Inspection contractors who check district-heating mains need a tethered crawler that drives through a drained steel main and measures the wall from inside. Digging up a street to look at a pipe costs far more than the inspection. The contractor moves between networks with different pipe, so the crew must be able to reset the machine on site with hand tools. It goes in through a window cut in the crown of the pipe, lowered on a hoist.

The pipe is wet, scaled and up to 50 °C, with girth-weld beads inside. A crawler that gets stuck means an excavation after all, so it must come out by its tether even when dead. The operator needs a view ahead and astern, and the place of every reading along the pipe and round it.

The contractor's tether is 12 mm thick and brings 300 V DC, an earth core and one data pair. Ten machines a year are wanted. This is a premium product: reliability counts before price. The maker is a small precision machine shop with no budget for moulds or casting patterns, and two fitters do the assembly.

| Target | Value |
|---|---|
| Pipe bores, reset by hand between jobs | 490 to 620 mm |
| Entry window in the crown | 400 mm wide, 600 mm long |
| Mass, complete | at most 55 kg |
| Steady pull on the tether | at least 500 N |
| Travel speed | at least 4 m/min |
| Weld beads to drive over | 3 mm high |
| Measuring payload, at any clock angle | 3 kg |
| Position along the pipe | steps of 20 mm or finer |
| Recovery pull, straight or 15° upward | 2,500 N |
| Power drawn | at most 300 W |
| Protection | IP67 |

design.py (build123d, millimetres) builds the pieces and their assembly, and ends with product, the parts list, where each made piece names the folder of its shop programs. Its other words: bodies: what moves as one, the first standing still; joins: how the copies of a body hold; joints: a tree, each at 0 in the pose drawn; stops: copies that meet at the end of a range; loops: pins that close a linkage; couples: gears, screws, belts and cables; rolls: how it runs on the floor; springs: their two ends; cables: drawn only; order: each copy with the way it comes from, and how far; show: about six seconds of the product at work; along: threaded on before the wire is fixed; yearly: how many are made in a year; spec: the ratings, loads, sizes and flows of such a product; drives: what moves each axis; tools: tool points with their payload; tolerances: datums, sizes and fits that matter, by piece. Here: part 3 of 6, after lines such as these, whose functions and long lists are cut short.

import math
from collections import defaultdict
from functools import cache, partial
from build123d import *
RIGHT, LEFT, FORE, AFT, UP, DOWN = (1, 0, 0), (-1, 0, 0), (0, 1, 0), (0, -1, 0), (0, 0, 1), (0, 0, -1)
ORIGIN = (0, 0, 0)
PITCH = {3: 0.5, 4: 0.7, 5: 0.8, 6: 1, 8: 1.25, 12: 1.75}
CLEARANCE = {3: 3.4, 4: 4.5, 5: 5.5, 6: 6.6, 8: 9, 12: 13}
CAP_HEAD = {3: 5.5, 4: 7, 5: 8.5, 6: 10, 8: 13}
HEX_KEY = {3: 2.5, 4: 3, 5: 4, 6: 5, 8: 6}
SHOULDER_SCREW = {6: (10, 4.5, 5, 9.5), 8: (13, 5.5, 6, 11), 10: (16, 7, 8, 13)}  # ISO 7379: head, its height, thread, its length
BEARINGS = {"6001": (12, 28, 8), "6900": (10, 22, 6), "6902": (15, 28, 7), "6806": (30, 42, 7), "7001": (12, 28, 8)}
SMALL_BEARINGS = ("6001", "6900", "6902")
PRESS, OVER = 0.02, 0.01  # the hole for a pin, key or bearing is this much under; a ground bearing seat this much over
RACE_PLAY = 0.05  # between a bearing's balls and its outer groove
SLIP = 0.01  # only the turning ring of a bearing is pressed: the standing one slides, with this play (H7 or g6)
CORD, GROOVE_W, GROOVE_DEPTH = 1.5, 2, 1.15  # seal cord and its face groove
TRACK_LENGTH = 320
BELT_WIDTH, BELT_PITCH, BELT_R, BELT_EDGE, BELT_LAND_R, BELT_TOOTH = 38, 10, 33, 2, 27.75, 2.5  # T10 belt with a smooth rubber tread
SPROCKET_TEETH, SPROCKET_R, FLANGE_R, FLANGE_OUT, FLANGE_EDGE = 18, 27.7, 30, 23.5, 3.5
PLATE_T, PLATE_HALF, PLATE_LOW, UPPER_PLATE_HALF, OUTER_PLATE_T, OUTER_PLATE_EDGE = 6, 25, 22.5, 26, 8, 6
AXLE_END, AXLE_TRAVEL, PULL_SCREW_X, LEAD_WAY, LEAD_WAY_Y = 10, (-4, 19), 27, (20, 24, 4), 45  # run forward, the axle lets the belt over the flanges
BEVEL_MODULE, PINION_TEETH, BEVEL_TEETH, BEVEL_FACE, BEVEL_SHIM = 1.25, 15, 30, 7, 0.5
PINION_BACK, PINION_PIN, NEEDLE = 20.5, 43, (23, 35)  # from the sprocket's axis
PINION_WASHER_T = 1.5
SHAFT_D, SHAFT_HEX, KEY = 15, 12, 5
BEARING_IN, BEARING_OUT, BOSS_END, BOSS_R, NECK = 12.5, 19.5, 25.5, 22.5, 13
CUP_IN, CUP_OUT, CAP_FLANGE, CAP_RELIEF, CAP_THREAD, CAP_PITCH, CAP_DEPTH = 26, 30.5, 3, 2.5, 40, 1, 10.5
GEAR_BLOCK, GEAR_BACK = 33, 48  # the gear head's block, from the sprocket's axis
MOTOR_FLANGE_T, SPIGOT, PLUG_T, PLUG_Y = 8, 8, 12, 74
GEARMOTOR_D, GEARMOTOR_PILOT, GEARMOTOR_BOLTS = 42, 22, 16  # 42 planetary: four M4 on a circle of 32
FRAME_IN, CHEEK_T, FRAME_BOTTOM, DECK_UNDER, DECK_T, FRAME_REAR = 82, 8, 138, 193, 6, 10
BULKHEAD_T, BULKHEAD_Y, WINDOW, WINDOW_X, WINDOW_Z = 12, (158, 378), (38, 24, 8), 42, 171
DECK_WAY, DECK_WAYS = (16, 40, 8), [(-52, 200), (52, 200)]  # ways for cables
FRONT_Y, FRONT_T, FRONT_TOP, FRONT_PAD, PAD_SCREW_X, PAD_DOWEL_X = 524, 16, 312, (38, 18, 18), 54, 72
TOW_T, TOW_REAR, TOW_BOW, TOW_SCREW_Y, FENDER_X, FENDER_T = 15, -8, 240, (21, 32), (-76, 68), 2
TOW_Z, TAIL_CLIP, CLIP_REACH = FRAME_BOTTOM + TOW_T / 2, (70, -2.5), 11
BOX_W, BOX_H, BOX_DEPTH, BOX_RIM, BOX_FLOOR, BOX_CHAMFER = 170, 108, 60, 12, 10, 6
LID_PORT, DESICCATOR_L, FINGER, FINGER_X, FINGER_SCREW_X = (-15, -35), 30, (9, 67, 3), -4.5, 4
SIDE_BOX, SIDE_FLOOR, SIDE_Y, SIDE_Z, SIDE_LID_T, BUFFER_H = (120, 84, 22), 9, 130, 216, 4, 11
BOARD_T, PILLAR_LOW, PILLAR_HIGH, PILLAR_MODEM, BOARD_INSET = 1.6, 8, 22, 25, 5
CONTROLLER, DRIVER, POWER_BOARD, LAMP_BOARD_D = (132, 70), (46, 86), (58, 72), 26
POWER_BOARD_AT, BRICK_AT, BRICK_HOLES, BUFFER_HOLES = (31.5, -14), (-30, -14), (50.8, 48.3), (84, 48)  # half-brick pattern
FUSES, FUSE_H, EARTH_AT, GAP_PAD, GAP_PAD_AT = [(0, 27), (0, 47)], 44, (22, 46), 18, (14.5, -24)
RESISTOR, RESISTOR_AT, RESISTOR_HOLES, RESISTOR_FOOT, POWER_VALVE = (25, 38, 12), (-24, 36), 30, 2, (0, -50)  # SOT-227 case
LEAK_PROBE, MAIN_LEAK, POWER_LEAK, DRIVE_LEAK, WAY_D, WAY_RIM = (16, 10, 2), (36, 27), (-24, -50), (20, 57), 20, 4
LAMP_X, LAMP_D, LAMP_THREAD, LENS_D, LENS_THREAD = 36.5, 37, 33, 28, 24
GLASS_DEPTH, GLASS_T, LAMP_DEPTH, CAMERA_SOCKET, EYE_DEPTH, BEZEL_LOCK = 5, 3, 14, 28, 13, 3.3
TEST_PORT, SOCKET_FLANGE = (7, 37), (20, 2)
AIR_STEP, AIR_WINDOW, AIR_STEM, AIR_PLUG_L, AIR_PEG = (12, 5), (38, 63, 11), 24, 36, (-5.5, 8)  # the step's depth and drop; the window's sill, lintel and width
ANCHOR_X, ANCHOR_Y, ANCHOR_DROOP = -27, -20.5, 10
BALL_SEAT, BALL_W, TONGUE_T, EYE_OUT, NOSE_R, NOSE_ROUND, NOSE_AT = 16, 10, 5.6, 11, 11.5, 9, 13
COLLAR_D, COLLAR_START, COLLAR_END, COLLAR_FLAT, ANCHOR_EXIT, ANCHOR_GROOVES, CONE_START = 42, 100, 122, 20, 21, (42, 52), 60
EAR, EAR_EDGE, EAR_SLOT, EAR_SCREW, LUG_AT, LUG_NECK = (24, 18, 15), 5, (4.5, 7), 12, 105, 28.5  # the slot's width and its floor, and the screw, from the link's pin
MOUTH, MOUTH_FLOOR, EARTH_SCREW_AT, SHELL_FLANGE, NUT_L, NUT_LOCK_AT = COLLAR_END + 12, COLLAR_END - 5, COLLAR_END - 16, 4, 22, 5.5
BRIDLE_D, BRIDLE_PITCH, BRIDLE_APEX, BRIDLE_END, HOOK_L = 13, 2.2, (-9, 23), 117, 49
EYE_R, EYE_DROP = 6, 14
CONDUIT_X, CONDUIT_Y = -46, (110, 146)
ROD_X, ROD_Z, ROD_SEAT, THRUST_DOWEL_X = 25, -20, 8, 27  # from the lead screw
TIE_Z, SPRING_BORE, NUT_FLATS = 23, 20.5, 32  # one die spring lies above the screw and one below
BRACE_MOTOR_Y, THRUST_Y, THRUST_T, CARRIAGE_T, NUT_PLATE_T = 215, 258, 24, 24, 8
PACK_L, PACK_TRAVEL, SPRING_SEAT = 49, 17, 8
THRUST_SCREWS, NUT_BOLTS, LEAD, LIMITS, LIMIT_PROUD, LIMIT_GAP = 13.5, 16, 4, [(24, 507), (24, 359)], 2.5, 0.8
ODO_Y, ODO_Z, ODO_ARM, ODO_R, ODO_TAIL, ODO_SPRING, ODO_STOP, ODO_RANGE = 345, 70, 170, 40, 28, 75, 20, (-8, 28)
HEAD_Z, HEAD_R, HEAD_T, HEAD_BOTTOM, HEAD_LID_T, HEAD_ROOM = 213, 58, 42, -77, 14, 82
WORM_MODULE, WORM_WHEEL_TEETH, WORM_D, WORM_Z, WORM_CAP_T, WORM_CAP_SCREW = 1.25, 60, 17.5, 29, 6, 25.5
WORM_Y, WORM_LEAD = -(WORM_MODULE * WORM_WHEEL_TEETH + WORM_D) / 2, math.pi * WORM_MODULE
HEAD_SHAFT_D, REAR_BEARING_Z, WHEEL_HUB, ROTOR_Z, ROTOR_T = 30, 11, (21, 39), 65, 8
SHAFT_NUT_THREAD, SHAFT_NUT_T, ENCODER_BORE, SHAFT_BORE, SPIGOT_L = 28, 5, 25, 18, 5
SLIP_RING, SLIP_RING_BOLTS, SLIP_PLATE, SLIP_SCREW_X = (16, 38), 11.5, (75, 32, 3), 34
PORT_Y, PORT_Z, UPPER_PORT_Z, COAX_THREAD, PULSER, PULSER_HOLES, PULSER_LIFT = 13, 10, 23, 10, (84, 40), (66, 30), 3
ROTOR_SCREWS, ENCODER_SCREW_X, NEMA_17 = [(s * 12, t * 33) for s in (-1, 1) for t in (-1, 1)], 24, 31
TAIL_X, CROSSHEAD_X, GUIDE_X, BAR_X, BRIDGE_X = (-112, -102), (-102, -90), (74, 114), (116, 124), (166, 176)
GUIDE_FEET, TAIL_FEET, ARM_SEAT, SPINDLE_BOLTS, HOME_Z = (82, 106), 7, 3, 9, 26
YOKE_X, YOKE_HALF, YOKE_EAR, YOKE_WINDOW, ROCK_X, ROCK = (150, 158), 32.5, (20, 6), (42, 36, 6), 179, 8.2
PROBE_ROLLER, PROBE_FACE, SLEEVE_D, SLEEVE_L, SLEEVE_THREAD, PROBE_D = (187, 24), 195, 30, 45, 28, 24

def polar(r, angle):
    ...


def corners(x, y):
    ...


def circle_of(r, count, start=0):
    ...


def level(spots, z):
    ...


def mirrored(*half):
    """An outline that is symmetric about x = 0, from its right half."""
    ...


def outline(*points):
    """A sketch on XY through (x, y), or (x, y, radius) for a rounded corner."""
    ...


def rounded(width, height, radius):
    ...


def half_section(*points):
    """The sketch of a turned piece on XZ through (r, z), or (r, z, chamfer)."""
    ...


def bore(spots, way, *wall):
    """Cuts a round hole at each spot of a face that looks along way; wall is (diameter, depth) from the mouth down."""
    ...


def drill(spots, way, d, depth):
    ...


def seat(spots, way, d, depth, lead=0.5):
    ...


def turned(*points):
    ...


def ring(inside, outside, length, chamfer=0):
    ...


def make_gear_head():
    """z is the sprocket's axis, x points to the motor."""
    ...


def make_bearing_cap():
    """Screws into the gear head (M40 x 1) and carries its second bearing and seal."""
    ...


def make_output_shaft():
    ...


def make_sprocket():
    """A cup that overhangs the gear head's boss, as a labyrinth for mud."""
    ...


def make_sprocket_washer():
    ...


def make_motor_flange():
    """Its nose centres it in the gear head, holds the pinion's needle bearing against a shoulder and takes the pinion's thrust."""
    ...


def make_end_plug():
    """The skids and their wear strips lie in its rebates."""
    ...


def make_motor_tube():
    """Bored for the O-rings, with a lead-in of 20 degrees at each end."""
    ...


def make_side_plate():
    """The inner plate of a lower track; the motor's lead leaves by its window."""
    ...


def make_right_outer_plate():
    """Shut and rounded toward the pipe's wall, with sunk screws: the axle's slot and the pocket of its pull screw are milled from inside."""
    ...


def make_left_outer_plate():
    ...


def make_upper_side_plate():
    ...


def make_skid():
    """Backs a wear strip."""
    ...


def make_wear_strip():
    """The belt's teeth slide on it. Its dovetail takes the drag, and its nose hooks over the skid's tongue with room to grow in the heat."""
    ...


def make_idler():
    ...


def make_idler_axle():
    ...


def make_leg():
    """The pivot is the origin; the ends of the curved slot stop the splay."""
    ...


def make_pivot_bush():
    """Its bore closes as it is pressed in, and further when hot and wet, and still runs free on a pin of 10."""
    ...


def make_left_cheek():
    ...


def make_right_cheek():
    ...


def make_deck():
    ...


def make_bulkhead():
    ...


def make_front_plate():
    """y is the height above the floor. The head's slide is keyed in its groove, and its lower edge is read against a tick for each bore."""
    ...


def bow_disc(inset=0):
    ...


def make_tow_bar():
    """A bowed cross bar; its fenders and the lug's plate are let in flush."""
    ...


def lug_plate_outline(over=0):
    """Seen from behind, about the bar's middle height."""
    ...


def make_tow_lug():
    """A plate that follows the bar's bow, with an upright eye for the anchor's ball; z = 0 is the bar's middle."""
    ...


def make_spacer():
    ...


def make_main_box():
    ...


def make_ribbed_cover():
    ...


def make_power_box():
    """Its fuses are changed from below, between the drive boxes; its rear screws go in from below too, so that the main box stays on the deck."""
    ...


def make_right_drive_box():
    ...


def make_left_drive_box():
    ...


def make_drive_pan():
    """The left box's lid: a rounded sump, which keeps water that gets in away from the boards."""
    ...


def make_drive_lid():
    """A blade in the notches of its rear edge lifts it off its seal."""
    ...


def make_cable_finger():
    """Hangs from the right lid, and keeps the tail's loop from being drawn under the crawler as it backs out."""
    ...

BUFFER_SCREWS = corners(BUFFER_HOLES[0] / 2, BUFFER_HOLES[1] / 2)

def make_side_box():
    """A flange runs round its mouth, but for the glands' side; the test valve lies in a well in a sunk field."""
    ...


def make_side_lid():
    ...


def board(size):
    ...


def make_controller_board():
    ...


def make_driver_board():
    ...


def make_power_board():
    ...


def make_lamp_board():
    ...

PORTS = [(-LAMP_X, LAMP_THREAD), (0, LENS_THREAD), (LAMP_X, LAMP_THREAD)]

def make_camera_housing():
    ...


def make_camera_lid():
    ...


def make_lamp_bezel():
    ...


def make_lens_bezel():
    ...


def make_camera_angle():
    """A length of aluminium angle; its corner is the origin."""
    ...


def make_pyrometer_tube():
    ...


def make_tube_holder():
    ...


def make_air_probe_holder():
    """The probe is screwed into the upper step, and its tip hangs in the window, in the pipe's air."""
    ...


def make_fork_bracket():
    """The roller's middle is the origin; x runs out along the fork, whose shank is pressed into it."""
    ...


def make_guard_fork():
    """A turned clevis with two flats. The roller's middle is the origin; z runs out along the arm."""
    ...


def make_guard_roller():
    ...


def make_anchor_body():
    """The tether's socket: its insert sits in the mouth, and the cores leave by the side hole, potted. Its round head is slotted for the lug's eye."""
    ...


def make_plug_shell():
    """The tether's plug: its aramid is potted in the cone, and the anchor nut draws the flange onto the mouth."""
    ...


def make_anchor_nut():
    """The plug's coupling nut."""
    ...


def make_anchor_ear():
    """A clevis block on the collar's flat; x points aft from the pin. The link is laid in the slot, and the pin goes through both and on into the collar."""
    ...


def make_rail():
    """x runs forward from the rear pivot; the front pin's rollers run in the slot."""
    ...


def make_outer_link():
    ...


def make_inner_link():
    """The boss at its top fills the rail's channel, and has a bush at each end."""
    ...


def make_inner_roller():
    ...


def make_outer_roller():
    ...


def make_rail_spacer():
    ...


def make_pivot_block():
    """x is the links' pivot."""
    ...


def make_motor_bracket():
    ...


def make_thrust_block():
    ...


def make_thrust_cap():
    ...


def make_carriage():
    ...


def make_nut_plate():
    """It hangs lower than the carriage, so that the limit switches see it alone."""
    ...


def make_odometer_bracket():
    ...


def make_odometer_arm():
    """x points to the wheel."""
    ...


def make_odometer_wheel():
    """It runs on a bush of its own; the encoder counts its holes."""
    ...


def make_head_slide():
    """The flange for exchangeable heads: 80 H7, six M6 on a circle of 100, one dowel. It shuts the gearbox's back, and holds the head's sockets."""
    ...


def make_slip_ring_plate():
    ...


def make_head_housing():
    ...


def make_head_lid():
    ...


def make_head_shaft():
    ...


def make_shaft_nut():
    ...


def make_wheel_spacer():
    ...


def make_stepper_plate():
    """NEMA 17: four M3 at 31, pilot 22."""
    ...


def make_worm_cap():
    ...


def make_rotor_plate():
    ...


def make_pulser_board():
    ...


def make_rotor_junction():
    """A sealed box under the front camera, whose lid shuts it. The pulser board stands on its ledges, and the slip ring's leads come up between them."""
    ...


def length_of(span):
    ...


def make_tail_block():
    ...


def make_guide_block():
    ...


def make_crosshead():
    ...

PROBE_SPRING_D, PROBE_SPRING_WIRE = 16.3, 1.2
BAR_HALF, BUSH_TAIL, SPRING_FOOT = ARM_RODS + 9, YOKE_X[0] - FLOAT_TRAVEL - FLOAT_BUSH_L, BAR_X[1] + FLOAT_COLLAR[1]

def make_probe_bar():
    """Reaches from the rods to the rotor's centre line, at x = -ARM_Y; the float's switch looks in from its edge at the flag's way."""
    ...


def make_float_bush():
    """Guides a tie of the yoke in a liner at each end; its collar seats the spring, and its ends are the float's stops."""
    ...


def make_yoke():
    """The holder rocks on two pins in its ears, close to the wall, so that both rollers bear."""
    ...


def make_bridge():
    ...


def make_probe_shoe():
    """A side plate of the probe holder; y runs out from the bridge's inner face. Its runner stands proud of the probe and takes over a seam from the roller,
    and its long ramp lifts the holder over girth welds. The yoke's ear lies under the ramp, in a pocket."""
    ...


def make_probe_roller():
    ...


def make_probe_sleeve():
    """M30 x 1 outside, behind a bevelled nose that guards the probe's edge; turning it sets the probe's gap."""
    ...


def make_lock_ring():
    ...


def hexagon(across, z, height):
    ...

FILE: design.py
def socket_screw(size, length, head):
    """head: its wall from the shank up, ending at the top face."""
    top, key = head[-1][1], HEX_KEY[size] - (0.5 if head[-1][1] < size else 0)
    with BuildPart() as screw:
        revolve(half_section((0, -length), (size / 2, -length, 0.1 * size), *head, (0, top)), Axis.Z)
        add(hexagon(key, top - 0.45 * size, size), mode=Mode.SUBTRACT)
    return screw.part


def make_cap_screw(size, length):
    r = CAP_HEAD[size] / 2
    return socket_screw(size, length, [(size / 2, 0), (r, 0), (r, size, 0.1 * size)])


def make_button_screw(size, length):
    return socket_screw(size, length, [(size / 2, 0), (0.95 * size, 0), (0.95 * size, 0.08 * size), (0.75 * size, 0.36 * size), (0.45 * size, 0.55 * size)])


def make_flat_screw(size, length):
    return socket_screw(size, length, [(size / 2, -0.62 * size), (1.12 * size, 0)])


def make_shoulder_screw(d, length):
    head, height, size, thread = SHOULDER_SCREW[d]
    grip = length + 0.2 * (d == 10)
    return socket_screw(size, grip + thread, [(size / 2, -grip), (d / 2 - 0.01, -grip), (d / 2 - 0.01, 0), (head / 2, 0), (head / 2, height, 0.5)])


def make_set_screw(size, length):
    with BuildPart() as screw:
        revolve(half_section((0, -length), (size / 2, -length, 0.12 * size), (size / 2, 0), (0, 0)), Axis.Z)
        add(hexagon(size / 2, -size / 2, size), mode=Mode.SUBTRACT)
    return screw.part


def make_pin(d, length):
    return turned((0, 0), (d / 2, 0, 0.1 * d), (d / 2, length, 0.1 * d), (0, length))


def make_spring_pin(d, length):
    with BuildPart() as roll:
        add(ring(0.6 * d, d, length, 0.2))
        with Locations((0, d / 2, length / 2)):
            Box(0.3, d, length, mode=Mode.SUBTRACT)
    return roll.part

def make_nut(size, across, height):
    with BuildPart() as nut:
        add(hexagon(across, 0, height))
        revolve(half_section((size / 2, 0), (across / 2, 0), (0.6 * across, 1.2), (0.6 * across, height - 1.2), (across / 2, height), (size / 2, height)), Axis.Z, mode=Mode.INTERSECT)
    return nut.part


def make_bearing_ring(code, outer):
    """The row of balls is one torus on the inner ring, and runs in the outer ring's groove"""
    d, big, width = BEARINGS[code]
    split, gap = (d + 0.32 * (big - d), 0.6) if code in SMALL_BEARINGS else (d + 0.45 * (big - d), 1.5)
    pitch_r, ball_r = split / 2 + gap / 4, (big - d) / 8
    with BuildPart() as race:
        add(ring(split + gap, big, width, 0.3) if outer else ring(d, split, width))
        with Locations((0, 0, width / 2)):
            Torus(pitch_r, ball_r + RACE_PLAY * outer, mode=Mode.SUBTRACT if outer else Mode.ADD)
    return race.part


def make_lip_seal(d, bore_d, width):
    outside, lip = bore_d + 0.2, d / 2 - 0.1
    return turned((lip, 0), (d / 2 + 1.2, 0), (d / 2 + 1.2, width - 1.5), (outside / 2 - 1.2, width - 1.5), (outside / 2 - 1.2, 0), (outside / 2, 0), (outside / 2, width), (d / 2 + 0.6, width), (d / 2 + 0.6, 2), (lip, 1))


def make_o_ring(inside):
    with BuildPart() as seal:
        Torus((inside + CORD) / 2, CORD / 2)
    return seal.part


def wire_loop(path, d):
    return Solid.sweep(Face(Wire.make_circle(d / 2, Plane(path @ 0, z_dir=path % 0))), path)


def make_seal_cord(width, height, radius):
    return wire_loop(rounded(width, height, radius).outer_wire(), CORD)


def make_key(length):
    with BuildPart() as key:
        with BuildSketch():
            SlotOverall(length, KEY)
        extrude(amount=KEY)
    return key.part


def make_pillar(height):
    with BuildPart() as pillar:
        add(hexagon(5.5, 0, height))
        revolve(half_section((0, -5), (1.5, -5, 0.3), (1.5, 0), (0, 0)), Axis.Z)
        drill([(0, 0, height)], UP, 3, 6)
    return pillar.part


def make_gland(size, across, height):
    r, dome, way = size / 2, 0.557 * across, size - 5.6
    with BuildPart() as gland:
        revolve(half_section((0, -8), (r, -8), (r, 5.5), (dome, 5.5), (dome, height - 5), (0.4 * across, height), (0, height)), Axis.Z)
        add(hexagon(across, 0, 3.5))
        drill([(0, 0, height)], UP, way, height + 8)
    return gland.part


SOCKETS = {12: (11, 9, 32), 16: (13, 11, 52)}  # by thread: the plug's axis from the wall, the mouth from the stem, the plug's length
SOCKET_AT, SOCKET_MOUTH, PLUG_L = SOCKETS[12]
STRAIGHT_MOUTH, LEAD_MOUTH, LEAD_PLUG_L = 8, 7, 26


def make_angle_socket(size, flange=None):
    r, (at, mouth, _) = size / 2, SOCKETS[size]
    with BuildPart() as socket:
        revolve(half_section((0, -8), (r, -8), (r, 0), (r + 2, 0), (r + 2, at + r + 2, 0.8), (0, at + r + 2)), Axis.Z)
        extrude(Plane((0, 0, at), z_dir=RIGHT) * Face(Wire.make_circle(r + 1)), mouth)
        if flange:
            extrude(rounded(flange[0], flange[0], 2), flange[1], dir=UP)
        drill([(mouth, 0, at)], RIGHT, size, 6.5)
    return socket.part


def make_straight_socket(size, across, mouth):
    with BuildPart() as socket:
        revolve(half_section((0, -6), (size / 2, -6, 0.5), (size / 2, 0), (across / 2 - 0.1, 0), (across / 2 - 0.1, mouth), (0, mouth)), Axis.Z)
        add(hexagon(across, 0, 3))
        drill([(0, 0, mouth)], UP, size, 6.5)
    return socket.part


def make_plug():
    return turned((0, -6), (6, -6), (6, 0), (7.5, 0), (7.5, 8, 0.6), (6.5, 8), (6.5, 10), (7.2, 10), (7.2, 21), (5.5, 24), (4.5, PLUG_L), (0, PLUG_L))


def make_probe_plug():
    return turned((4, 0), (6.25, 0, 0.5), (6.25, 11, 1), (5, 11), (5, 14), (5.75, 14), (5.75, 26), (4, AIR_PLUG_L), (0, AIR_PLUG_L), (0, 6), (4, 6))


def make_large_plug():
    length = SOCKETS[16][2]
    return turned((0, -6), (8, -6), (8, 0), (9.25, 0), (9.25, 9, 0.5), (8.5, 9), (8.5, 11), (9.25, 11), (9.25, 20, 0.6), (8, 20), (8, 36, 0.5), (7, 36), (7, length, 1), (0, length))


def make_lead_plug(size):
    r = size / 2
    return turned((0, -6), (r, -6), (r, 0), (r + 0.8, 0), (r + 0.8, 7, 0.4), (r + 0.3, 7), (r + 0.3, 18), (2.8, LEAD_PLUG_L), (0, LEAD_PLUG_L))


def make_fuse_holder():
    """Its slotted cap is outside the box."""
    with BuildPart() as holder:
        revolve(half_section((0, -FUSE_H), (6.5, -FUSE_H, 1), (6.5, -14), (8, -14), (8, 0), (9.5, 0), (9.5, 3), (7.5, 3), (7.5, 9, 0.8), (0, 9)), Axis.Z)
        with Locations((0, 0, 9)):
            Box(10, 1.6, 4, mode=Mode.SUBTRACT)
    return holder.part


def make_slip_ring():
    d, length = SLIP_RING
    with BuildPart() as stator:
        revolve(half_section((0, -2.5), (15, -2.5), (15, 0), (d / 2, 0), (d / 2, length, 0.5), (3.55, length), (3.55, length - 8), (0, length - 8)), Axis.Z)
        drill(level(circle_of(SLIP_RING_BOLTS, 3), 0), UP, CLEARANCE[3], 2.5)
    return stator.part


def make_coupling():
    with BuildPart() as coupling:
        revolve(half_section((4, 0, 0.3), (10, 0, 0.5), (10, 11.5), (9.5, 11.5), (9.5, 13.5), (10, 13.5), (10, 25, 0.5), (4, 25, 0.3)), Axis.Z)
        drill([(10, 0, 5), (10, 0, 20)], RIGHT, 4, 10)
    return coupling.part


def make_ball_ring(outer):
    """A spherical plain bearing, about its ball's centre."""
    with BuildPart() as part:
        if outer:
            Cylinder(BALL_SEAT / 2, TONGUE_T - 0.6)
            Sphere(6.55, mode=Mode.SUBTRACT)
        else:
            Sphere(6.5)
            Cylinder(BALL_SEAT / 2, BALL_W, mode=Mode.INTERSECT)
            Cylinder(5, BALL_W)
            Cylinder(4, BALL_W, mode=Mode.SUBTRACT)
    return part.part


def make_lifting_eye():
    with BuildPart() as eye:
        revolve(half_section((0, -13), (4, -13, 0.8), (4, 0), (10, 0), (10, 4), (6, 7), (0, 7)), Axis.Z)
        with Locations((0, 0, 18.5)):
            Torus(14, 4, rotation=(90, 0, 0))
    return eye.part


def make_saddle():
    """z is the cable's axis; its sticky foot lies at y = 6."""
    with BuildPart() as saddle:
        with BuildSketch():
            add(outline((-14, 6), (-14, 3.5, 1), (-5.5, 3.5), (-5.5, -5.5, 5.5), (5.5, -5.5, 5.5), (5.5, 6)))
            Circle(4.6, mode=Mode.SUBTRACT)
        extrude(amount=5, both=True)
    return saddle.part


def bevel_gaps(teeth, mate, start, toe):
    """The tooth gaps of a straight bevel gear whose apex is the origin."""
    r, z = BEVEL_MODULE * teeth / 2, BEVEL_MODULE * mate / 2
    cone = math.hypot(r, z)
    spur = r * cone / z  # pitch radius of the equal spur gear
    base = spur * math.cos(math.radians(20))
    involute = lambda at: math.tan(math.acos(min(base / at, 1))) - math.acos(min(base / at, 1))
    half = lambda up: (spur + up) * ((math.pi * BEVEL_MODULE / 4 + 0.05) / spur + involute(spur + up) - involute(spur))
    flank = [(up * BEVEL_MODULE, half(up * BEVEL_MODULE)) for up in (-1.25, -0.4, 0.3, 1.2)]
    heel = [Vector(r + up * z / cone, s * w, z - up * r / cone) for s, side in ((1, flank), (-1, flank[::-1])) for up, w in side]
    gap = Solid.make_loft([Wire.make_polygon([p * k for p in heel]) for k in (toe, 1.12)], True)
    return [Rot(0, 0, start + 360 * k / teeth) * gap for k in range(teeth)]


def bevel_tips(teeth, mate):
    r, z = BEVEL_MODULE * teeth / 2, BEVEL_MODULE * mate / 2
    cone = math.hypot(r, z)
    heel = (r + BEVEL_MODULE * z / cone, z - BEVEL_MODULE * r / cone)
    return tuple(v * (1 - BEVEL_FACE / cone) for v in heel), heel


def make_bevel_pinion():
    toe, heel = bevel_tips(PINION_TEETH, BEVEL_TEETH)
    with BuildPart() as pinion:
        revolve(half_section((0, toe[1]), toe, heel, (7.8, 19.6), (7.8, PINION_BACK), (6, PINION_BACK), (6, 60), (4 + SLIP, 60), (4 + SLIP, 38), (0, 38)), Axis.Z)
        add(bevel_gaps(PINION_TEETH, BEVEL_TEETH, 180 + 180 / PINION_TEETH, 0.55), mode=Mode.SUBTRACT)
        with BuildSketch(Plane((0, 0, PINION_PIN), x_dir=UP, z_dir=RIGHT)):
            SlotOverall(4.5, 3 + 2 * SLIP)  # the cross pin drives it, and leaves its place to the shim
        extrude(amount=6, both=True, mode=Mode.SUBTRACT)
    return pinion.part


def make_bevel_wheel():
    (toe, heel), bore_r, back = bevel_tips(BEVEL_TEETH, PINION_TEETH), SHAFT_D / 2 + OVER, BEARING_IN
    with BuildPart() as wheel:
        revolve(half_section((bore_r, 0), (11.7, 0), (11.7, 8), toe, heel, (17.5, back - 0.5), (9.5, back - 0.5), (9.5, back), (bore_r, back)), Axis.Z)
        add(bevel_gaps(BEVEL_TEETH, PINION_TEETH, 90, 0.655), mode=Mode.SUBTRACT)
        with Locations((SHAFT_D / 2, 0, 0)):
            Box(4.2, KEY, 30, mode=Mode.SUBTRACT)
    return wheel.part


WORM_FACE, WORM_RIM_R, WORM_BACKLASH, WORM_HALF, WORM_SET_SCREW = 12, 39.6, 0.16, 15, 45


def worm_tooth(r):
    """Half the thickness of the worm's thread at a radius."""
    return WORM_LEAD / 4 - (r - WORM_D / 2) * math.tan(math.radians(20))


def make_worm_wheel():
    """Its throat wraps the worm, and each gap is what the thread sweeps as it rolls through, so that they touch along a line."""
    pitch, reach, low, high = WORM_MODULE * WORM_WHEEL_TEETH / 2, WORM_D / 2 + 1.25 * WORM_MODULE, WORM_Z - WORM_FACE / 2, WORM_Z + WORM_FACE / 2

    def flank(r, z, side):
        passing = [(angle / 10, *polar(r, angle / 10)) for angle in range(-200, 201)]
        thread_at = lambda x: side * (worm_tooth(math.hypot(WORM_Y + x, z)) + WORM_BACKLASH / 2) + WORM_LEAD * math.atan2(z, -WORM_Y - x) / (2 * math.pi)
        swept = [angle + math.degrees((thread_at(x) - y) / pitch) for angle, x, y in passing if math.hypot(WORM_Y + x, z) <= reach + 0.01]
        return (*polar(r, max(swept) if side > 0 else min(swept)), WORM_Z + z)

    def section(z):
        root, tip = -WORM_Y - math.sqrt(reach**2 - z**2), WORM_RIM_R + 0.2
        left, right = ([flank(root + (tip - root) * share, z, side) for share in (0, 0.5, 1)] for side in (-1, 1))
        return Wire([Edge.make_three_point_arc(*left), Edge.make_line(left[2], right[2]), Edge.make_three_point_arc(*right[::-1]), Edge.make_line(right[0], left[0])])

    gap = Solid.make_loft([section(k * (WORM_FACE + 0.4) / 4) for k in range(-2, 3)])
    with BuildPart() as wheel:
        revolve(half_section((0, WHEEL_HUB[0]), (22, WHEEL_HUB[0], 0.5), (22, low), (WORM_RIM_R, low), (WORM_RIM_R, high), (22, high), (22, WHEEL_HUB[1], 0.5), (0, WHEEL_HUB[1])), Axis.Z)
        with Locations((0, 0, WORM_Z)):
            Torus(-WORM_Y, WORM_D / 2 - WORM_MODULE, mode=Mode.SUBTRACT)
        add([Rot(0, 0, 360 * (k + 0.5) / WORM_WHEEL_TEETH) * gap for k in range(WORM_WHEEL_TEETH)], mode=Mode.SUBTRACT)
        seat([(0, 0, WHEEL_HUB[1])], UP, HEAD_SHAFT_D + 0.02, WHEEL_HUB[1] - WHEEL_HUB[0])
        with Locations((HEAD_SHAFT_D / 2, 0, WORM_Z)):
            Box(4.6, KEY, 30, mode=Mode.SUBTRACT)
    return wheel.part


def make_worm():
    """Single start, right hand. The stepper's shaft enters its +z end, where the bearing is pressed on; the far bearing slides on."""
    pitch, seat_z, end = WORM_D / 2, HEAD_R - 6, HEAD_R - 0.3
    tip, root = pitch + WORM_MODULE, pitch - 1.25 * WORM_MODULE
    half = lambda s, journal: [(tip, s * WORM_HALF), (6.5, s * WORM_HALF), (6.5, s * seat_z), (journal / 2, s * seat_z), (journal / 2, s * end, 0.5), (0, s * end)]
    gap = lambda r: WORM_LEAD / 2 - worm_tooth(r)
    groove = half_section((root, -gap(root)), (tip + 0.3, -gap(tip + 0.3)), (tip + 0.3, gap(tip + 0.3)), (root, gap(root)))
    one_turn = Solid.sweep(groove, Wire([Edge.make_helix(WORM_LEAD, WORM_LEAD, pitch)]), is_frenet=True)
    with BuildPart() as worm:
        revolve(half_section(*half(1, 10 + OVER), *reversed(half(-1, 10 - SLIP))), Axis.Z)
        for k in range(-5, 5):
            add(Pos(0, 0, k * WORM_LEAD) * one_turn, mode=Mode.SUBTRACT)
        bore([(0, 0, end)], UP, (5, 0), (5, 20), (4.8, 20), (4.8, 22), (0, 22 + 0.3 * 4.8))
        drill([(6.5, 0, WORM_SET_SCREW)], RIGHT, 4, 6.5)
    return worm.part


def make_belt():
    """Teeth inside; a smooth tread with round shoulders."""
    pitch_r = SPROCKET_TEETH * BELT_PITCH / (2 * math.pi)
    half = SPROCKET_TEETH // 2
    run = [(TRACK_LENGTH, -90 + 180 * k / half) for k in range(half)] + [(TRACK_LENGTH - k * BELT_PITCH, 90) for k in range(TRACK_LENGTH // BELT_PITCH)]
    spots = [Location((y, 0), angle) for y, angle in run + [(TRACK_LENGTH - y, angle + 180) for y, angle in run]]
    tip = BELT_LAND_R - BELT_TOOTH
    with BuildPart() as belt:
        with BuildSketch(Plane.YZ):
            with Locations((TRACK_LENGTH / 2, 0)):
                SlotCenterToCenter(TRACK_LENGTH, 2 * BELT_R)
        extrude(amount=BELT_WIDTH / 2, both=True)
        fillet([edge for face in belt.faces().filter_by(Axis.X) for edge in face.edges()], BELT_EDGE)
        with BuildSketch(Plane.YZ):
            with Locations((TRACK_LENGTH / 2, 0)):
                SlotCenterToCenter(TRACK_LENGTH, 2 * BELT_LAND_R)
            with Locations(*spots):
                add(outline((tip, -1.75), (pitch_r, -2.95), (pitch_r, 2.95), (tip, 1.75)), mode=Mode.SUBTRACT)
        extrude(amount=BELT_WIDTH, both=True, mode=Mode.SUBTRACT)
    return belt.part


def make_gearmotor(start, *stages):
    """The face is z = 0; stages are (diameter, length) of gearhead, motor and encoder."""
    wall, z = [], 0
    for d, length in stages:
        wall += [(d / 2, z), (d / 2, z + length - 1), (d / 2 - 2.5, z + length - 1), (d / 2 - 2.5, z + length)]
        z += length
    with BuildPart() as case:
        revolve(half_section((4.05, -2), (GEARMOTOR_PILOT / 2 - 0.02, -2), (GEARMOTOR_PILOT / 2 - 0.02, 0), *wall, (0, z), (0, 10.5), (4.05, 10.5)), Axis.Z)
        drill(level(circle_of(GEARMOTOR_BOLTS, 4, start), 0), DOWN, 4, 10)
    return case.part


def flatted_shaft(d, start, end, flat):
    with BuildPart() as shaft:
        revolve(half_section((0, start), (d / 2, start, 0.4), (d / 2, end), (0, end)), Axis.Z)
        with Locations((d - 0.5, 0, start)):
            Box(d, d, 2 * flat, mode=Mode.SUBTRACT)
    return shaft.part


def make_track_motor_shaft():
    with BuildPart() as shaft:
        revolve(half_section((0, -25), (4, -25, 0.4), (4, 10), (0, 10)), Axis.Z)
        drill([(4, 0, PINION_PIN - GEAR_BACK - MOTOR_FLANGE_T - SPIGOT)], RIGHT, 3 - PRESS, 8)
    return shaft.part


SCREW_END = FRONT_Y + 9 - THRUST_Y


def make_lead_screw():
    """z = 0 at the first thrust bearing."""
    with BuildPart() as screw:
        revolve(half_section((0, -17), (4, -17, 0.4), (4, -7), (6, -7, 0.6), (6, 16), (8, 16), (8, SCREW_END - 12, 1), (5, SCREW_END - 12), (5, SCREW_END, 0.5), (0, SCREW_END)), Axis.Z)
        with Locations((7.5, 0, -17)):
            Box(8, 8, 18, mode=Mode.SUBTRACT)
    return screw.part


def make_lead_nut():
    back = PACK_TRAVEL - PACK_L - NUT_PLATE_T
    with BuildPart() as nut:
        revolve(half_section((8.05, back), (12, back), (12, 0), (20, 0), (20, 6), (8.05, 6)), Axis.Z)
        Box(2 * NUT_FLATS, NUT_FLATS, -2 * back, mode=Mode.INTERSECT)
        drill(level(circle_of(NUT_BOLTS, 4, 45), 6), UP, CLEARANCE[4], 6)
    return nut.part


STEPPER_PLUG = 50


def make_stepper():
    with BuildPart() as case:
        extrude(outline(*mirrored((17, -21), (21, -17), (21, 17), (17, 21))), 62, dir=UP)
        revolve(half_section((0, -2), (11, -2), (11, 0), (0, 0)), Axis.Z)
        drill([(0, 0, -2)], DOWN, 5.1, 12.5)
        drill(level(corners(NEMA_17 / 2, NEMA_17 / 2), 0), DOWN, 3, 5)
        drill([(21, 0, STEPPER_PLUG)], RIGHT, 12, 6.5)
    return case.part


def make_spindle_drive():
    with BuildPart() as case:
        revolve(half_section((4.05, 0), (12, 0), (12, -26), (11, -26), (11, -58, 1), (0, -58), (0, -5.5), (4.05, -5.5)), Axis.Z)
        drill([(0, s * SPINDLE_BOLTS, 0) for s in (-1, 1)], UP, 3, 7)
    return case.part


def make_ring_encoder():
    with BuildPart() as stator:
        revolve(half_section((19, 0), (28, 0), (28, 4), (19, 4)), Axis.Z)
        drill([(s * ENCODER_SCREW_X, 0, 0) for s in (-1, 1)], DOWN, CLEARANCE[3], 4)
    return stator.part


ARM_ROD_L = BAR_X[0] - CROSSHEAD_X[1] + 2 * ARM_SEAT


def make_arm_rod():
    return turned((2.5, 0), (5, 0, 0.4), (5, ARM_ROD_L, 0.4), (2.5, ARM_ROD_L), (2.5, ARM_ROD_L - 13), (0, ARM_ROD_L - 13), (0, 13), (2.5, 13))


def make_module(size, height, spots):
    with BuildPart() as module:
        extrude(rounded(*size, 2), height, dir=UP)
        drill(level(spots, height), UP, CLEARANCE[3], height)
    return module.part


def make_brake_resistor():
    width, length, height = RESISTOR
    with BuildPart() as resistor:
        extrude(rounded(width, length, 4), RESISTOR_FOOT, dir=UP)
        extrude(rounded(width, RESISTOR_HOLES - CAP_HEAD[4] - 1, 1), height, dir=UP)
        drill([(0, s * RESISTOR_HOLES / 2, 0) for s in (-1, 1)], DOWN, 4.2, RESISTOR_FOOT)
    return resistor.part


def make_leak_probe():
    with BuildPart() as probe:
        extrude(rounded(*LEAK_PROBE[:2], 1), LEAK_PROBE[2], dir=UP)
    return probe.part


def make_modem():
    with BuildPart() as modem:
        add(board(CONTROLLER))
        for x, size in ((-28, (48, 48, 10)), (28, (44, 40, 7))):
            with Locations((x, 0, BOARD_T + size[2] / 2)):
                Box(*size)
    return modem.part


def make_barrel_sensor():
    return turned((0, 0), (4, 0), (4, -26), (2.5, -26), (2.5, -30), (0, -30))


def make_test_valve():
    with BuildPart() as valve:
        revolve(half_section((0, -6), (4, -6), (4, 8, 0.8), (0, 8)), Axis.Z)
        add(hexagon(11, 0, 3))
    return valve.part


def make_desiccator():
    with BuildPart() as cartridge:
        revolve(half_section((0, -7), (8, -7, 0.8), (8, 0), (9.5, 0), (9.5, DESICCATOR_L, 2), (0, DESICCATOR_L)), Axis.Z)
        add(hexagon(22, 0, 14))
    return cartridge.part


def make_conduit():
    length = length_of(CONDUIT_Y)
    ribs = [(r, z + dz) for z in range(0, length, 4) for r, dz in ((5, 0), (5, 2.2), (4, 2.6), (4, 3.6))]
    return turned((3.3, 0), *ribs, (5, length), (3.3, length))


def make_p_clip():
    """z is the conduit's axis; its foot lies at y = -5 toward -x."""
    with BuildPart() as clip:
        with BuildSketch():
            add(outline((-CLIP_REACH - 4, -5), (5.8, -5), (5.8, 5.8, 5.8), (-5.8, 5.8, 5.8), (-5.8, -4.2), (-CLIP_REACH - 4, -4.2)))
            add(outline((-5, -6), (5, -6), (5, 5, 5), (-5, 5, 5)), mode=Mode.SUBTRACT)
        extrude(amount=4, both=True)
        drill([(-CLIP_REACH, -4.2, 0)], FORE, CLEARANCE[3], 0.8)
    return clip.part


def make_lining(width, height, radius, length):
    """A rubber strip, 1 thick, stuck round the edge of a cable way."""
    with BuildPart() as lining:
        extrude(Face(rounded(width, height, radius).outer_wire(), [rounded(width - 2, height - 2, radius - 1).outer_wire()]), length, dir=UP)
    return lining.part


def make_fender(start, end):
    """Stuck on the tow bar's edge, where the anchor and the tail knock against it; trimmed to the lug's plate."""
    with BuildPart() as fender:
        with BuildSketch():
            add(outline((start, 2 * TOW_REAR), (end, 2 * TOW_REAR), (end, FRAME_REAR), (start, FRAME_REAR)))
            add(bow_disc(), mode=Mode.INTERSECT)
            add(bow_disc(FENDER_T), mode=Mode.SUBTRACT)
        extrude(amount=TOW_T, dir=UP)
        extrude(Pos(0, 0, TOW_T / 2) * lug_plate_outline(0.3), FRAME_REAR, both=True, mode=Mode.SUBTRACT)
    return fender.part


def make_earth_lug():
    """A ring terminal whose barrel stands up at x = 8."""
    with BuildPart() as lug:
        extrude(outline((-4, -4, 3), (10.5, -3, 1), (10.5, 3, 1), (-4, 4, 3)), 1, dir=UP)
        with Locations((8, 0, 5)):
            Cylinder(2.2, 10)
        drill([ORIGIN], DOWN, 4.3, 1)
    return lug.part


def make_gap_pad():
    with BuildPart() as pad:
        extrude(rounded(GAP_PAD, GAP_PAD, 1), PILLAR_LOW + 0.8, dir=UP)
    return pad.part


def make_eye_bolt():
    with BuildPart() as eye:
        revolve(half_section((0, -8), (2, -8, 0.4), (2, 0), (4.5, 0), (4.5, 1.2), (2.5, 2.6), (0, 2.6)), Axis.Z)
        with Locations((0, 0, EYE_DROP - EYE_R)):
            Torus(EYE_R, 1.5, rotation=(90, 0, 0))
    return eye.part


def make_wire_link(length, top_r, bottom_r, d, gate=None):
    """A closed link that hangs from the origin along -y; the gate's sleeve is (diameter, length)."""
    top, bottom = Vector(0, -top_r), Vector(0, bottom_r - length)
    lean = math.degrees(math.asin((top_r - bottom_r) / (top - bottom).length))
    a, b, c, e = (centre + Vector(polar(r, angle)) for centre, r, angle in ((top, top_r, -lean), (top, top_r, 180 + lean), (bottom, bottom_r, 180 + lean), (bottom, bottom_r, -lean)))
    path = Wire([Edge.make_line(e, a), Edge.make_three_point_arc(a, ORIGIN, b), Edge.make_line(b, c), Edge.make_three_point_arc(c, (0, -length), e)])
    with BuildPart() as link_:
        add(wire_loop(path, d))
        if gate:
            add(Solid.make_cylinder(gate[0] / 2, gate[1], Plane((a + e - (a - e).normalized() * gate[1]) / 2, z_dir=a - e)))
    return link_.part


def make_snap_hook():
    """Pear-shaped, with a waist above its eye; it hangs from the origin along -y."""
    waist, shoulder = Vector(3.6, 12 - HOOK_L), Vector(13, 0)
    with BuildPart() as hook:
        add(wire_loop(outline(*mirrored((7.5, -HOOK_L, 5), (*tuple(waist)[:2], 5), (*tuple(shoulder)[:2], 9.8))).outer_wire(), 4))
        add(Solid.make_cylinder(2.4, 16, Plane(waist + (shoulder - waist) * 0.15, z_dir=shoulder - waist)))
    return hook.part


HANGER_TOP, HANGER_BOTTOM, SPRING_EYE = 4.2, 9.15, 5.3
HOOK_TOP = BRIDLE_END + 6.5
HOOK_X = [ANCHOR_X + s * LUG_NECK for s in (-1, 1)]


def make_bridle_spring():
    """A close-wound spring bent into an inverted U, with an eye at each end; the eye bolt is the origin."""
    (x, drop), (left, right) = BRIDLE_APEX, HOOK_X
    path = Edge.make_spline([(left, -BRIDLE_END), (-46, -75), (-38, -44), (-24, -26.5), (x, -drop), (3, -32), (8, -52), (5, -88), (right, -BRIDLE_END)], [(0.1, 1), (-0.05, -1)])
    count = 2 * round(path.length / BRIDLE_PITCH)
    coils = [Wire.make_circle(BRIDLE_D / 2 - 0.45 * (1 - k % 2), Plane(path @ (k / count), x_dir=UP, z_dir=path % (k / count))) for k in range(count + 1)]
    with BuildPart() as spring:
        add(Solid.make_loft(coils, True))
        with Locations(*((end, 1.3 - BRIDLE_END - SPRING_EYE, 0) for end in HOOK_X)):
            Torus(SPRING_EYE, 0.8, rotation=(0, 70, 0))
    return spring.part


BOOT_KNEE, BOOT_END, BOOT_WAY = (-16.5, -1, 54), (-29, -3, 83), (-0.6, -0.15, 1)


def make_boot():
    """A straight ribbed taper; only its thin end bends."""
    path = Wire([Edge.make_line(ORIGIN, BOOT_KNEE), Edge.make_spline([BOOT_KNEE, BOOT_END], [BOOT_KNEE, BOOT_WAY])])
    size = lambda k: 14.5 if k < 7 else max(14.5 - 0.42 * (k - 7), 7.5)
    normal = lambda k: Vector(UP) + ((path % (k / 28)) - Vector(UP)) * min(k / 6, 1)
    with BuildPart() as boot:
        add(Solid.make_loft([Wire.make_circle(size(k) - 0.5 * (k % 2), Plane(path @ (k / 28), z_dir=normal(k), x_dir=Vector(FORE).cross(normal(k)))) for k in range(29)], True))
        drill([(0, 0, -1)], DOWN, 16.4, 15.5)
    return boot.part


# ---- Parts list

ALU, STAINLESS, ACETAL, BRONZE, BRASS = "aluminium 6061-T6", "stainless steel 304", "acetal (POM)", "phosphor bronze", "brass C360"
STEEL, DARK, RED, PALE = "stainless steel", "#2e3033 paint", "#c8281e paint", "#b4b6ba paint"
RUBBER, BLACK, MUD, BROWN, OLIVE, RAIL_RED = "black rubber", "black plastic", "#4a4640 paint", "#6b4e2a paint", "#7c7c6c paint", "#9c281e paint"


def thread(male, d, pitch, start, end):
    at = lambda p: [0, 0, p] if isinstance(p, (int, float)) else list(p)
    return {"male": male, "d": d, "pitch": pitch, "from": at(start), "to": at(end)}


def tapped(spots, size, depth):
    return [thread(False, size, PITCH[size], (x, y, 0), (x, y, depth)) for x, y in spots]


def made(make, material, finish, *threads):
    return make, {"folder": make.__name__.removeprefix("make_"), "material": material, "finish": finish, **({"threads": list(threads)} if threads else {})}


def bought(make, what, finish, grams=None, *threads, **more):
    return make, {"bought": what, "finish": finish, **({"grams": grams} if grams else {}), **({"threads": list(threads)} if threads else {}), **more}


def angle_socket(size, what, grams, flange=None):
    at, mouth, _ = SOCKETS[size]
    return bought(partial(make_angle_socket, size, flange), what, "chrome", grams, thread(True, size, 1, 0, -8), thread(False, size, 1, (mouth, 0, at), (mouth - 6.5, 0, at)))


def make_probe_spring():
    return ring(PROBE_SPRING_D - 2 * PROBE_SPRING_WIRE, PROBE_SPRING_D, YOKE_X[0] - SPRING_FOOT)


def make_odometer_spring():
    return ring(6, 8, ODO_SPRING - 4)


TRACK_MOTOR = "brushless gear motor 42 mm, 48 V 55 W 4000 rpm, 80:1 planetary, with encoder"
BRACE_MOTOR = "brushless gear motor 42 mm, 48 V 30 W 4000 rpm, 30:1, with encoder, IP67"
LEAD_SCREW = "lead screw Tr16x4, stainless, ends machined, with bronze flange nut with two flats"
STEPPER = "stepper motor NEMA 17, 24 V 1.2 A 0.65 Nm, IP67, with M12 socket"
SPINDLE = "DC gear motor 24 V 10 W, 19:1, with encoder and lead screw Tr8x2 with nut, IP67"
HEAD_ENCODER, SLIP_RING_UNIT = "absolute magnetic ring encoder 5 V, bore 25, potted", "capsule slip ring 16 mm, 24 gold rings of 2 A, six of them screened"
BALL_BEARING = "spherical plain bearing 8 x 16, stainless, with an inner ring 10 wide"
FKM, CLAMP_WASHER_T = dict(material="rubber FKM"), 4

PARTS = {
    "Gear head": made(make_gear_head, ALU, DARK, thread(False, CAP_THREAD, CAP_PITCH, CAP_FLANGE - BOSS_END + CAP_RELIEF, CAP_FLANGE - BOSS_END + CAP_DEPTH)),
    "Bearing cap": made(make_bearing_cap, STAINLESS, STEEL, thread(True, CAP_THREAD, CAP_PITCH, CAP_FLANGE + CAP_RELIEF, BOSS_END - BEARING_IN - 1)),
    "Output shaft": made(make_output_shaft, STAINLESS, STEEL),
    "Sprocket": made(make_sprocket, STAINLESS, "blackened steel"),
    "Sprocket washer": made(make_sprocket_washer, STAINLESS, "blackened steel"),
    "Motor flange": made(make_motor_flange, ALU, DARK),
    "Motor tube": made(make_motor_tube, STAINLESS, STEEL),
    "End plug": made(make_end_plug, ALU, DARK),
    "Side plate": made(make_side_plate, STAINLESS, MUD),
    "Left outer plate": made(make_left_outer_plate, STAINLESS, MUD),
    "Right outer plate": made(make_right_outer_plate, STAINLESS, MUD),
    "Upper side plate": made(make_upper_side_plate, STAINLESS, DARK),
    "Skid": made(make_skid, STAINLESS, STEEL),
    "Wear strip": made(make_wear_strip, "HDPE", BLACK),  # its ultra-high grade, UHMW-PE
    "Idler": made(make_idler, STAINLESS, STEEL),
    "Idler axle": made(make_idler_axle, STAINLESS, STEEL),
    "Leg": made(make_leg, STAINLESS, STEEL),
    "Pivot bush": made(make_pivot_bush, ACETAL, BLACK),
    "Left cheek": made(make_left_cheek, STAINLESS, "#d8581c paint"),
    "Right cheek": made(make_right_cheek, STAINLESS, "#d8581c paint"),
    "Deck": made(make_deck, ALU, DARK),
    "Bulkhead": made(make_bulkhead, STAINLESS, DARK),
    "Front plate": made(make_front_plate, ALU, DARK),
    "Tow bar": made(make_tow_bar, "alloy steel 42CrMo4", PALE),
    "Tow lug": made(make_tow_lug, STAINLESS, STEEL),
    "Spacer": made(make_spacer, STAINLESS, STEEL),
    "Main box": made(make_main_box, ALU, "#8c8e90 paint"),
    "Ribbed cover": made(make_ribbed_cover, ALU, PALE),
    "Power box": made(make_power_box, ALU, PALE),
    "Left drive box": made(make_left_drive_box, ALU, BROWN),
    "Drive pan": made(make_drive_pan, ALU, MUD),
    "Right drive box": made(make_right_drive_box, ALU, OLIVE),
    "Drive lid": made(make_drive_lid, ALU, OLIVE),
    "Cable finger": made(make_cable_finger, STAINLESS, MUD),
    "Side box": made(make_side_box, ALU, "#66686a paint"),
    "Side lid": made(make_side_lid, ALU, "#66686a paint"),
    "Controller board": made(make_controller_board, "FR4", "green plastic"),
    "Driver board": made(make_driver_board, "FR4", "green plastic"),
    "Power board": made(make_power_board, "FR4", "green plastic"),
    "Pulser board": made(make_pulser_board, "FR4", "green plastic"),
    "Lamp board": made(make_lamp_board, "FR4", "white plastic"),
    "Camera housing": made(make_camera_housing, ALU, RED, *(thread(False, d, 1, (x, 0, 0), (x, 0, GLASS_DEPTH + 1)) for x, d in PORTS)),
    "Camera lid": made(make_camera_lid, STAINLESS, "#8c8e90 paint"),

    "Lamp bezel": made(make_lamp_bezel, STAINLESS, STEEL, thread(True, LAMP_THREAD, 1, -1.6, -GLASS_DEPTH)),
    "Lens bezel": made(make_lens_bezel, ACETAL, BLACK, thread(True, LENS_THREAD, 1, -1.6, -GLASS_DEPTH)),
    "Camera angle": made(make_camera_angle, "aluminium 6063-T6", "aluminium"),
    "Pyrometer tube": made(make_pyrometer_tube, ALU, DARK),
    "Tube holder": made(make_tube_holder, ALU, DARK),
    "Air probe holder": made(make_air_probe_holder, ALU, RED),
    "Fork bracket": made(make_fork_bracket, ALU, DARK),
    "Guard fork": made(make_guard_fork, STAINLESS, STEEL),
    "Guard roller": made(make_guard_roller, ACETAL, "#5a5658 plastic"),
    "Anchor body": made(make_anchor_body, STAINLESS, STEEL, thread(True, 28, 1.5, COLLAR_END + 3, MOUTH)),
    "Plug shell": made(make_plug_shell, STAINLESS, STEEL),
    "Anchor nut": made(make_anchor_nut, STAINLESS, STEEL, thread(False, 28, 1.5, 0, 12.5)),
    "Anchor ear": made(make_anchor_ear, STAINLESS, STEEL),
    "Rail": made(make_rail, ALU, RAIL_RED),
    "Rail spacer": made(make_rail_spacer, STAINLESS, STEEL),
    "Outer link": made(make_outer_link, ALU, "#6e201a paint"),
    "Inner link": made(make_inner_link, ALU, RAIL_RED),
    "Inner roller": made(make_inner_roller, BRONZE, "bronze"),
    "Outer roller": made(make_outer_roller, BRONZE, "bronze"),
    "Pivot block": made(make_pivot_block, ALU, DARK),
    "Motor bracket": made(make_motor_bracket, ALU, DARK),
    "Thrust block": made(make_thrust_block, ALU, DARK),
    "Thrust cap": made(make_thrust_cap, STAINLESS, STEEL),
    "Carriage": made(make_carriage, ALU, DARK),
    "Nut plate": made(make_nut_plate, STAINLESS, STEEL),
    "Odometer bracket": made(make_odometer_bracket, ALU, DARK),
    "Odometer arm": made(make_odometer_arm, ALU, DARK),
    "Odometer wheel": made(make_odometer_wheel, STAINLESS, STEEL),
    "Odometer spring": bought(make_odometer_spring, "extension spring 8 x 1, stainless, 50 long inside its eyes, 0.7 N/mm", STEEL, 5),
    "Head slide": made(make_head_slide, ALU, PALE),
    "Slip ring plate": made(make_slip_ring_plate, STAINLESS, STEEL),
    "Head housing": made(make_head_housing, ALU, PALE),
    "Head lid": made(make_head_lid, ALU, PALE),
    "Head shaft": made(make_head_shaft, STAINLESS, STEEL, thread(True, SHAFT_NUT_THREAD, 1, REAR_BEARING_Z - SHAFT_NUT_T - 0.5, REAR_BEARING_Z - 1)),
    "Shaft nut": made(make_shaft_nut, BRASS, "brass", thread(False, SHAFT_NUT_THREAD, 1, 0, SHAFT_NUT_T)),
    "Wheel spacer": made(make_wheel_spacer, STAINLESS, STEEL),
    "Stepper plate": made(make_stepper_plate, ALU, PALE),
    "Worm cap": made(make_worm_cap, ALU, PALE),
    "Rotor plate": made(make_rotor_plate, ALU, DARK),
    "Rotor junction": made(make_rotor_junction, ALU, DARK),
    "Tail block": made(make_tail_block, ALU, PALE),
    "Guide block": made(make_guide_block, ALU, PALE),
    "Crosshead": made(make_crosshead, ALU, PALE),
    "Probe bar": made(make_probe_bar, ALU, PALE),
    "Float bush": made(make_float_bush, STAINLESS, STEEL),
    "Yoke": made(make_yoke, ALU, PALE),
    "Bridge": made(make_bridge, ALU, RED, thread(False, SLEEVE_D, 1, 0, length_of(BRIDGE_X))),
    "Probe shoe": made(make_probe_shoe, ACETAL, BLACK),
    "Probe roller": made(make_probe_roller, STAINLESS, STEEL),
    "Probe sleeve": made(make_probe_sleeve, BRASS, "nickel", thread(True, SLEEVE_D, 1, 0, SLEEVE_THREAD)),
    "Lock ring": made(make_lock_ring, BRASS, "nickel", thread(False, SLEEVE_D, 1, 0, 5)),
    "Probe spring": made(make_probe_spring, STAINLESS, STEEL),
    "Track gearmotor": bought(partial(make_gearmotor, 0, (GEARMOTOR_D, 60), (40, 52), (32, 12)), TRACK_MOTOR, "black paint", 870, *tapped(circle_of(GEARMOTOR_BOLTS, 4), 4, 10)),
    "Track gearmotor shaft": bought(make_track_motor_shaft, TRACK_MOTOR, "steel", 13),
    "Spring pin": bought(partial(make_spring_pin, 3, 12), "slotted spring pin ISO 8752 3x12", "blackened steel", material="spring steel"),
    "Bevel pinion": bought(make_bevel_pinion, "bevel pinion shaft, module 1.25, 15 teeth, case-hardened and ground, bore 8 with cross slot", "steel", 38),
    "Bevel wheel": bought(make_bevel_wheel, "bevel gear, module 1.25, 30 teeth, case-hardened and ground, bore 15 with keyway", "steel", 45),
    "Bevel shim": bought(partial(ring, 20.1, 27.9, BEVEL_SHIM), "shim rings DIN 988 20x28, packed to 0.5 +-0.3 in steps of 0.05", "steel", material="spring steel"),
    "Pinion shim": bought(partial(ring, 12.1, 18, BEVEL_SHIM), "shim rings DIN 988 12x18, packed to 0.5 +-0.3 in steps of 0.05", "steel", material="spring steel"),
    "Pinion washer": bought(partial(ring, 12.2, 21, PINION_WASHER_T), "thrust washer 12 x 21 x 1.5, sintered bronze", "bronze", 3),
    "Needle bush": bought(partial(ring, 12.03, 18.04, 12, 0.3), "drawn cup needle bearing HK1212", "steel", 9),
    "Belt": bought(make_belt, "timing belt 38 T10/820, aramid cord, with nylon-faced teeth and a smooth rubber tread", "#2a2826 rubber", 230, material="rubber"),
    "Shaft seal": bought(partial(make_lip_seal, SHAFT_D, 24, 5), "lip seal 15x24x5 FKM", RUBBER, 3, **FKM),
    "Idler seal": bought(partial(make_lip_seal, 12, 28, 5), "lip seal 12x28x5 FKM", RUBBER, 5, **FKM),
    "Head seal": bought(partial(make_lip_seal, 34, 44, 5), "lip seal 34x44x5 FKM", RUBBER, 7, **FKM),
    "Bevel key": bought(partial(make_key, 12), "parallel key DIN 6885 A 5x5x12", "steel", 2),
    "Wheel key": bought(partial(make_key, 16), "parallel key DIN 6885 A 5x5x16", "steel", 3),
    "Gland": bought(partial(make_gland, 12, 15, 22), "GLAND M12", "nickel"),
    "Sealing washer": bought(partial(ring, 6.7, 11, 1), "bonded seal washer M6, stainless with FKM lip", RUBBER, **FKM),
    "Clamp washer": bought(partial(ring, 8.4, 21, CLAMP_WASHER_T), "thick washer DIN 7349 8.4, stainless", STEEL, 9),
    "Brace gearmotor": bought(partial(make_gearmotor, 45, (GEARMOTOR_D, 46), (GEARMOTOR_D, 42), (36, 10)), BRACE_MOTOR, "black paint", 700, *tapped(circle_of(GEARMOTOR_BOLTS, 4, 45), 4, 10)),
    "Brace gearmotor shaft": bought(partial(flatted_shaft, 8, -25, 10, 20), BRACE_MOTOR, "steel", 13),
    "Lead screw": bought(make_lead_screw, LEAD_SCREW, STEEL, 360, thread(True, 12, 1, -7, 0)),
    "Lead nut": bought(make_lead_nut, LEAD_SCREW, "bronze", 130),
    "Lock nut": bought(partial(make_nut, 12, 18, 6), "ISO4035 M12x1", STEEL),
    "Nut M4": bought(partial(make_nut, 4, 7, 3.2), "ISO4032 M4", STEEL),
    "Nut M8": bought(partial(make_nut, 8, 13, 6.8), "ISO4032 M8", STEEL),
    "Lifting eye": bought(make_lifting_eye, "lifting eye bolt DIN 580 M8, stainless, 140 kg", STEEL, 60, thread(True, 8, 1.25, 0, -13)),
    "Coupling": bought(make_coupling, "jaw coupling 20 x 25, bores 8, 5 Nm, stainless hubs", STEEL, 45, *(thread(False, 4, 0.7, (10, 0, z), (4, 0, z)) for z in (5, 20))),
    "Guide rod": bought(partial(make_pin, 12, FRONT_Y - THRUST_Y - THRUST_T + 2 * ROD_SEAT), "hardened stainless shaft 12 h6 x 258", STEEL, 225),
    "Carriage bush": bought(partial(ring, 12.06, 14.05, 20), "wrapped plain bearing 12x14x20, PTFE on bronze", "bronze", 6),
    "Die spring": bought(partial(ring, 10, 20, PACK_L + SPRING_SEAT), "die spring ISO 10243 20 x 10, blue, free length 64, 32.3 N/mm", "#284c9c paint", 45),
    "Limit switch": bought(make_barrel_sensor, "inductive limit switch M8, 24 V NPN, range 2 mm", "nickel", 12, thread(True, 8, 1, 0, -26)),
    "Home switch": bought(partial(turned, (0, 0), (2.5, 0), (2.5, -24), (0, -24)), "inductive limit switch M5, 24 V NPN, range 1.5 mm, with a cable of three cores", "nickel", 4, thread(True, 5, 0.5, 0, -20)),
    "Limit switch nut": bought(partial(make_nut, 8, 13, 4), "ISO4035 M8x1", STEEL),
    "Home switch nut": bought(partial(make_nut, 5, 8, 2.7), "ISO4035 M5x0.5", STEEL),
    "Window lining": bought(partial(make_lining, *WINDOW, BULKHEAD_T), "self-adhesive rubber strip 12 x 1, 110 long", RUBBER, material="rubber"),
    "Deck lining": bought(partial(make_lining, *DECK_WAY, DECK_T), "self-adhesive rubber strip 6 x 1, 95 long", RUBBER, material="rubber"),
    "Plate lining": bought(partial(make_lining, *LEAD_WAY, PLATE_T), "self-adhesive rubber strip 6 x 1, 78 long", RUBBER, material="rubber"),
    "Probe grommet": bought(partial(ring, 6, 14, length_of(BAR_X)), "rubber grommet sleeve 6 x 14", RUBBER, material="rubber"),
    "Fuse holder": bought(make_fuse_holder, "sealed panel fuse holder M16, IP68, with fuse 6.3 x 32, 3.15 A 500 V DC", BLACK, 14, thread(True, 16, 1.5, 0, -14)),
    "Earth lug": bought(make_earth_lug, "toothed ring terminal M4 for the earth wire", "nickel", 2),
    "Gap pad": bought(make_gap_pad, "thermal gap pad 18 x 18, 3 W/mK", "#8890a0 rubber", material="silicone"),
    "Conduit": bought(make_conduit, "corrugated conduit 10 mm", "#55585a plastic", 2, material="PA6"),
    "Cable saddle": bought(make_saddle, "self-adhesive cable saddle 9 mm", BLACK, 2, material="PA6"),
    "Conduit clip": bought(make_p_clip, "P-clip 10 mm, stainless", STEEL, 2),
    "Odometer encoder": bought(make_barrel_sensor, "inductive speed and direction sensor M8, two channels, 5 V, IP68", "nickel", 12, thread(True, 8, 1, 0, -26)),
    "Converter brick": bought(partial(make_module, (61, 58), 14, corners(BRICK_HOLES[0] / 2, BRICK_HOLES[1] / 2)), "DC-DC converter, half brick, isolated, 300 V to 48 V 400 W, with input filter", BLACK, 130),
    "Brake resistor": bought(make_brake_resistor, "thick-film power resistor 22 ohm 200 W, SOT-227, insulated base", BLACK, 30),
    "Leak probe": bought(make_leak_probe, "self-adhesive leak probe, two gilded electrodes", "#1c5030 plastic", 1, material="PC"),
    "Way sleeve": bought(partial(ring, WAY_D - 2, WAY_D, BOX_RIM + WAY_RIM - GROOVE_DEPTH), "rubber grommet sleeve 18 x 20", RUBBER, material="rubber"),
    "Modem": bought(make_modem, "VDSL modem with two-channel video encoder, 24 V 6 W", "#1c5030 plastic", 110),
    "Board spacer": bought(partial(ring, 3.2, 6, PULSER_LIFT), "spacer sleeve 3.2 x 6 x 3", "brass", material=BRASS),
    "Buffer": bought(partial(make_module, (94, 58), BUFFER_H, BUFFER_SCREWS), "supercapacitor buffer module 24 V 2 A, 400 J, with charge limiter and RS-485", "aluminium", 140),
    "Test valve": bought(make_test_valve, "pressure test valve M8x1 with cap", "blackened steel", 8, thread(True, 8, 1, 0, -6)),
    "Sunk valve": bought(partial(socket_screw, 5, 4, [(2.5, 0), (4, 0), (4, 3.5, 0.6)]), "pressure test valve M5 with a hexagon-socket cap", "blackened steel", 1.8, thread(True, 5, 0.8, 0, -4)),
    "Desiccator": bought(make_desiccator, "screw-in desiccant cartridge M16x1.5 with seal and indicator", "#55585a plastic", 20, thread(True, 16, 1.5, 0, -7)),
    "Angle socket": angle_socket(12, "angled panel socket M12, keyed, IP68", 22),
    "Camera socket": angle_socket(12, "angled panel socket M12 with square flange, keyed, IP68", 26, SOCKET_FLANGE),
    "Port screw": bought(partial(make_cap_screw, 3, 6), "sealing screw M3x6, stainless, with an O-ring under its head", STEEL, 1, thread(True, 3, 0.5, 0, -6)),
    "Large angle socket": angle_socket(16, "angled panel socket M16, 19 poles, keyed, IP68", 40),
    "Motor socket": angle_socket(16, "angled hybrid panel socket M16, 3 power contacts of 250 V 8 A and a screened insert of 8 signal contacts, keyed, IP68", 40),
    "Motor plug": bought(make_large_plug, "hybrid cable plug M16, 3 power contacts of 250 V 8 A and a screened insert of 8 signal contacts, keyed, IP68", "nickel", 35, thread(True, 16, 1, 0, -6)),
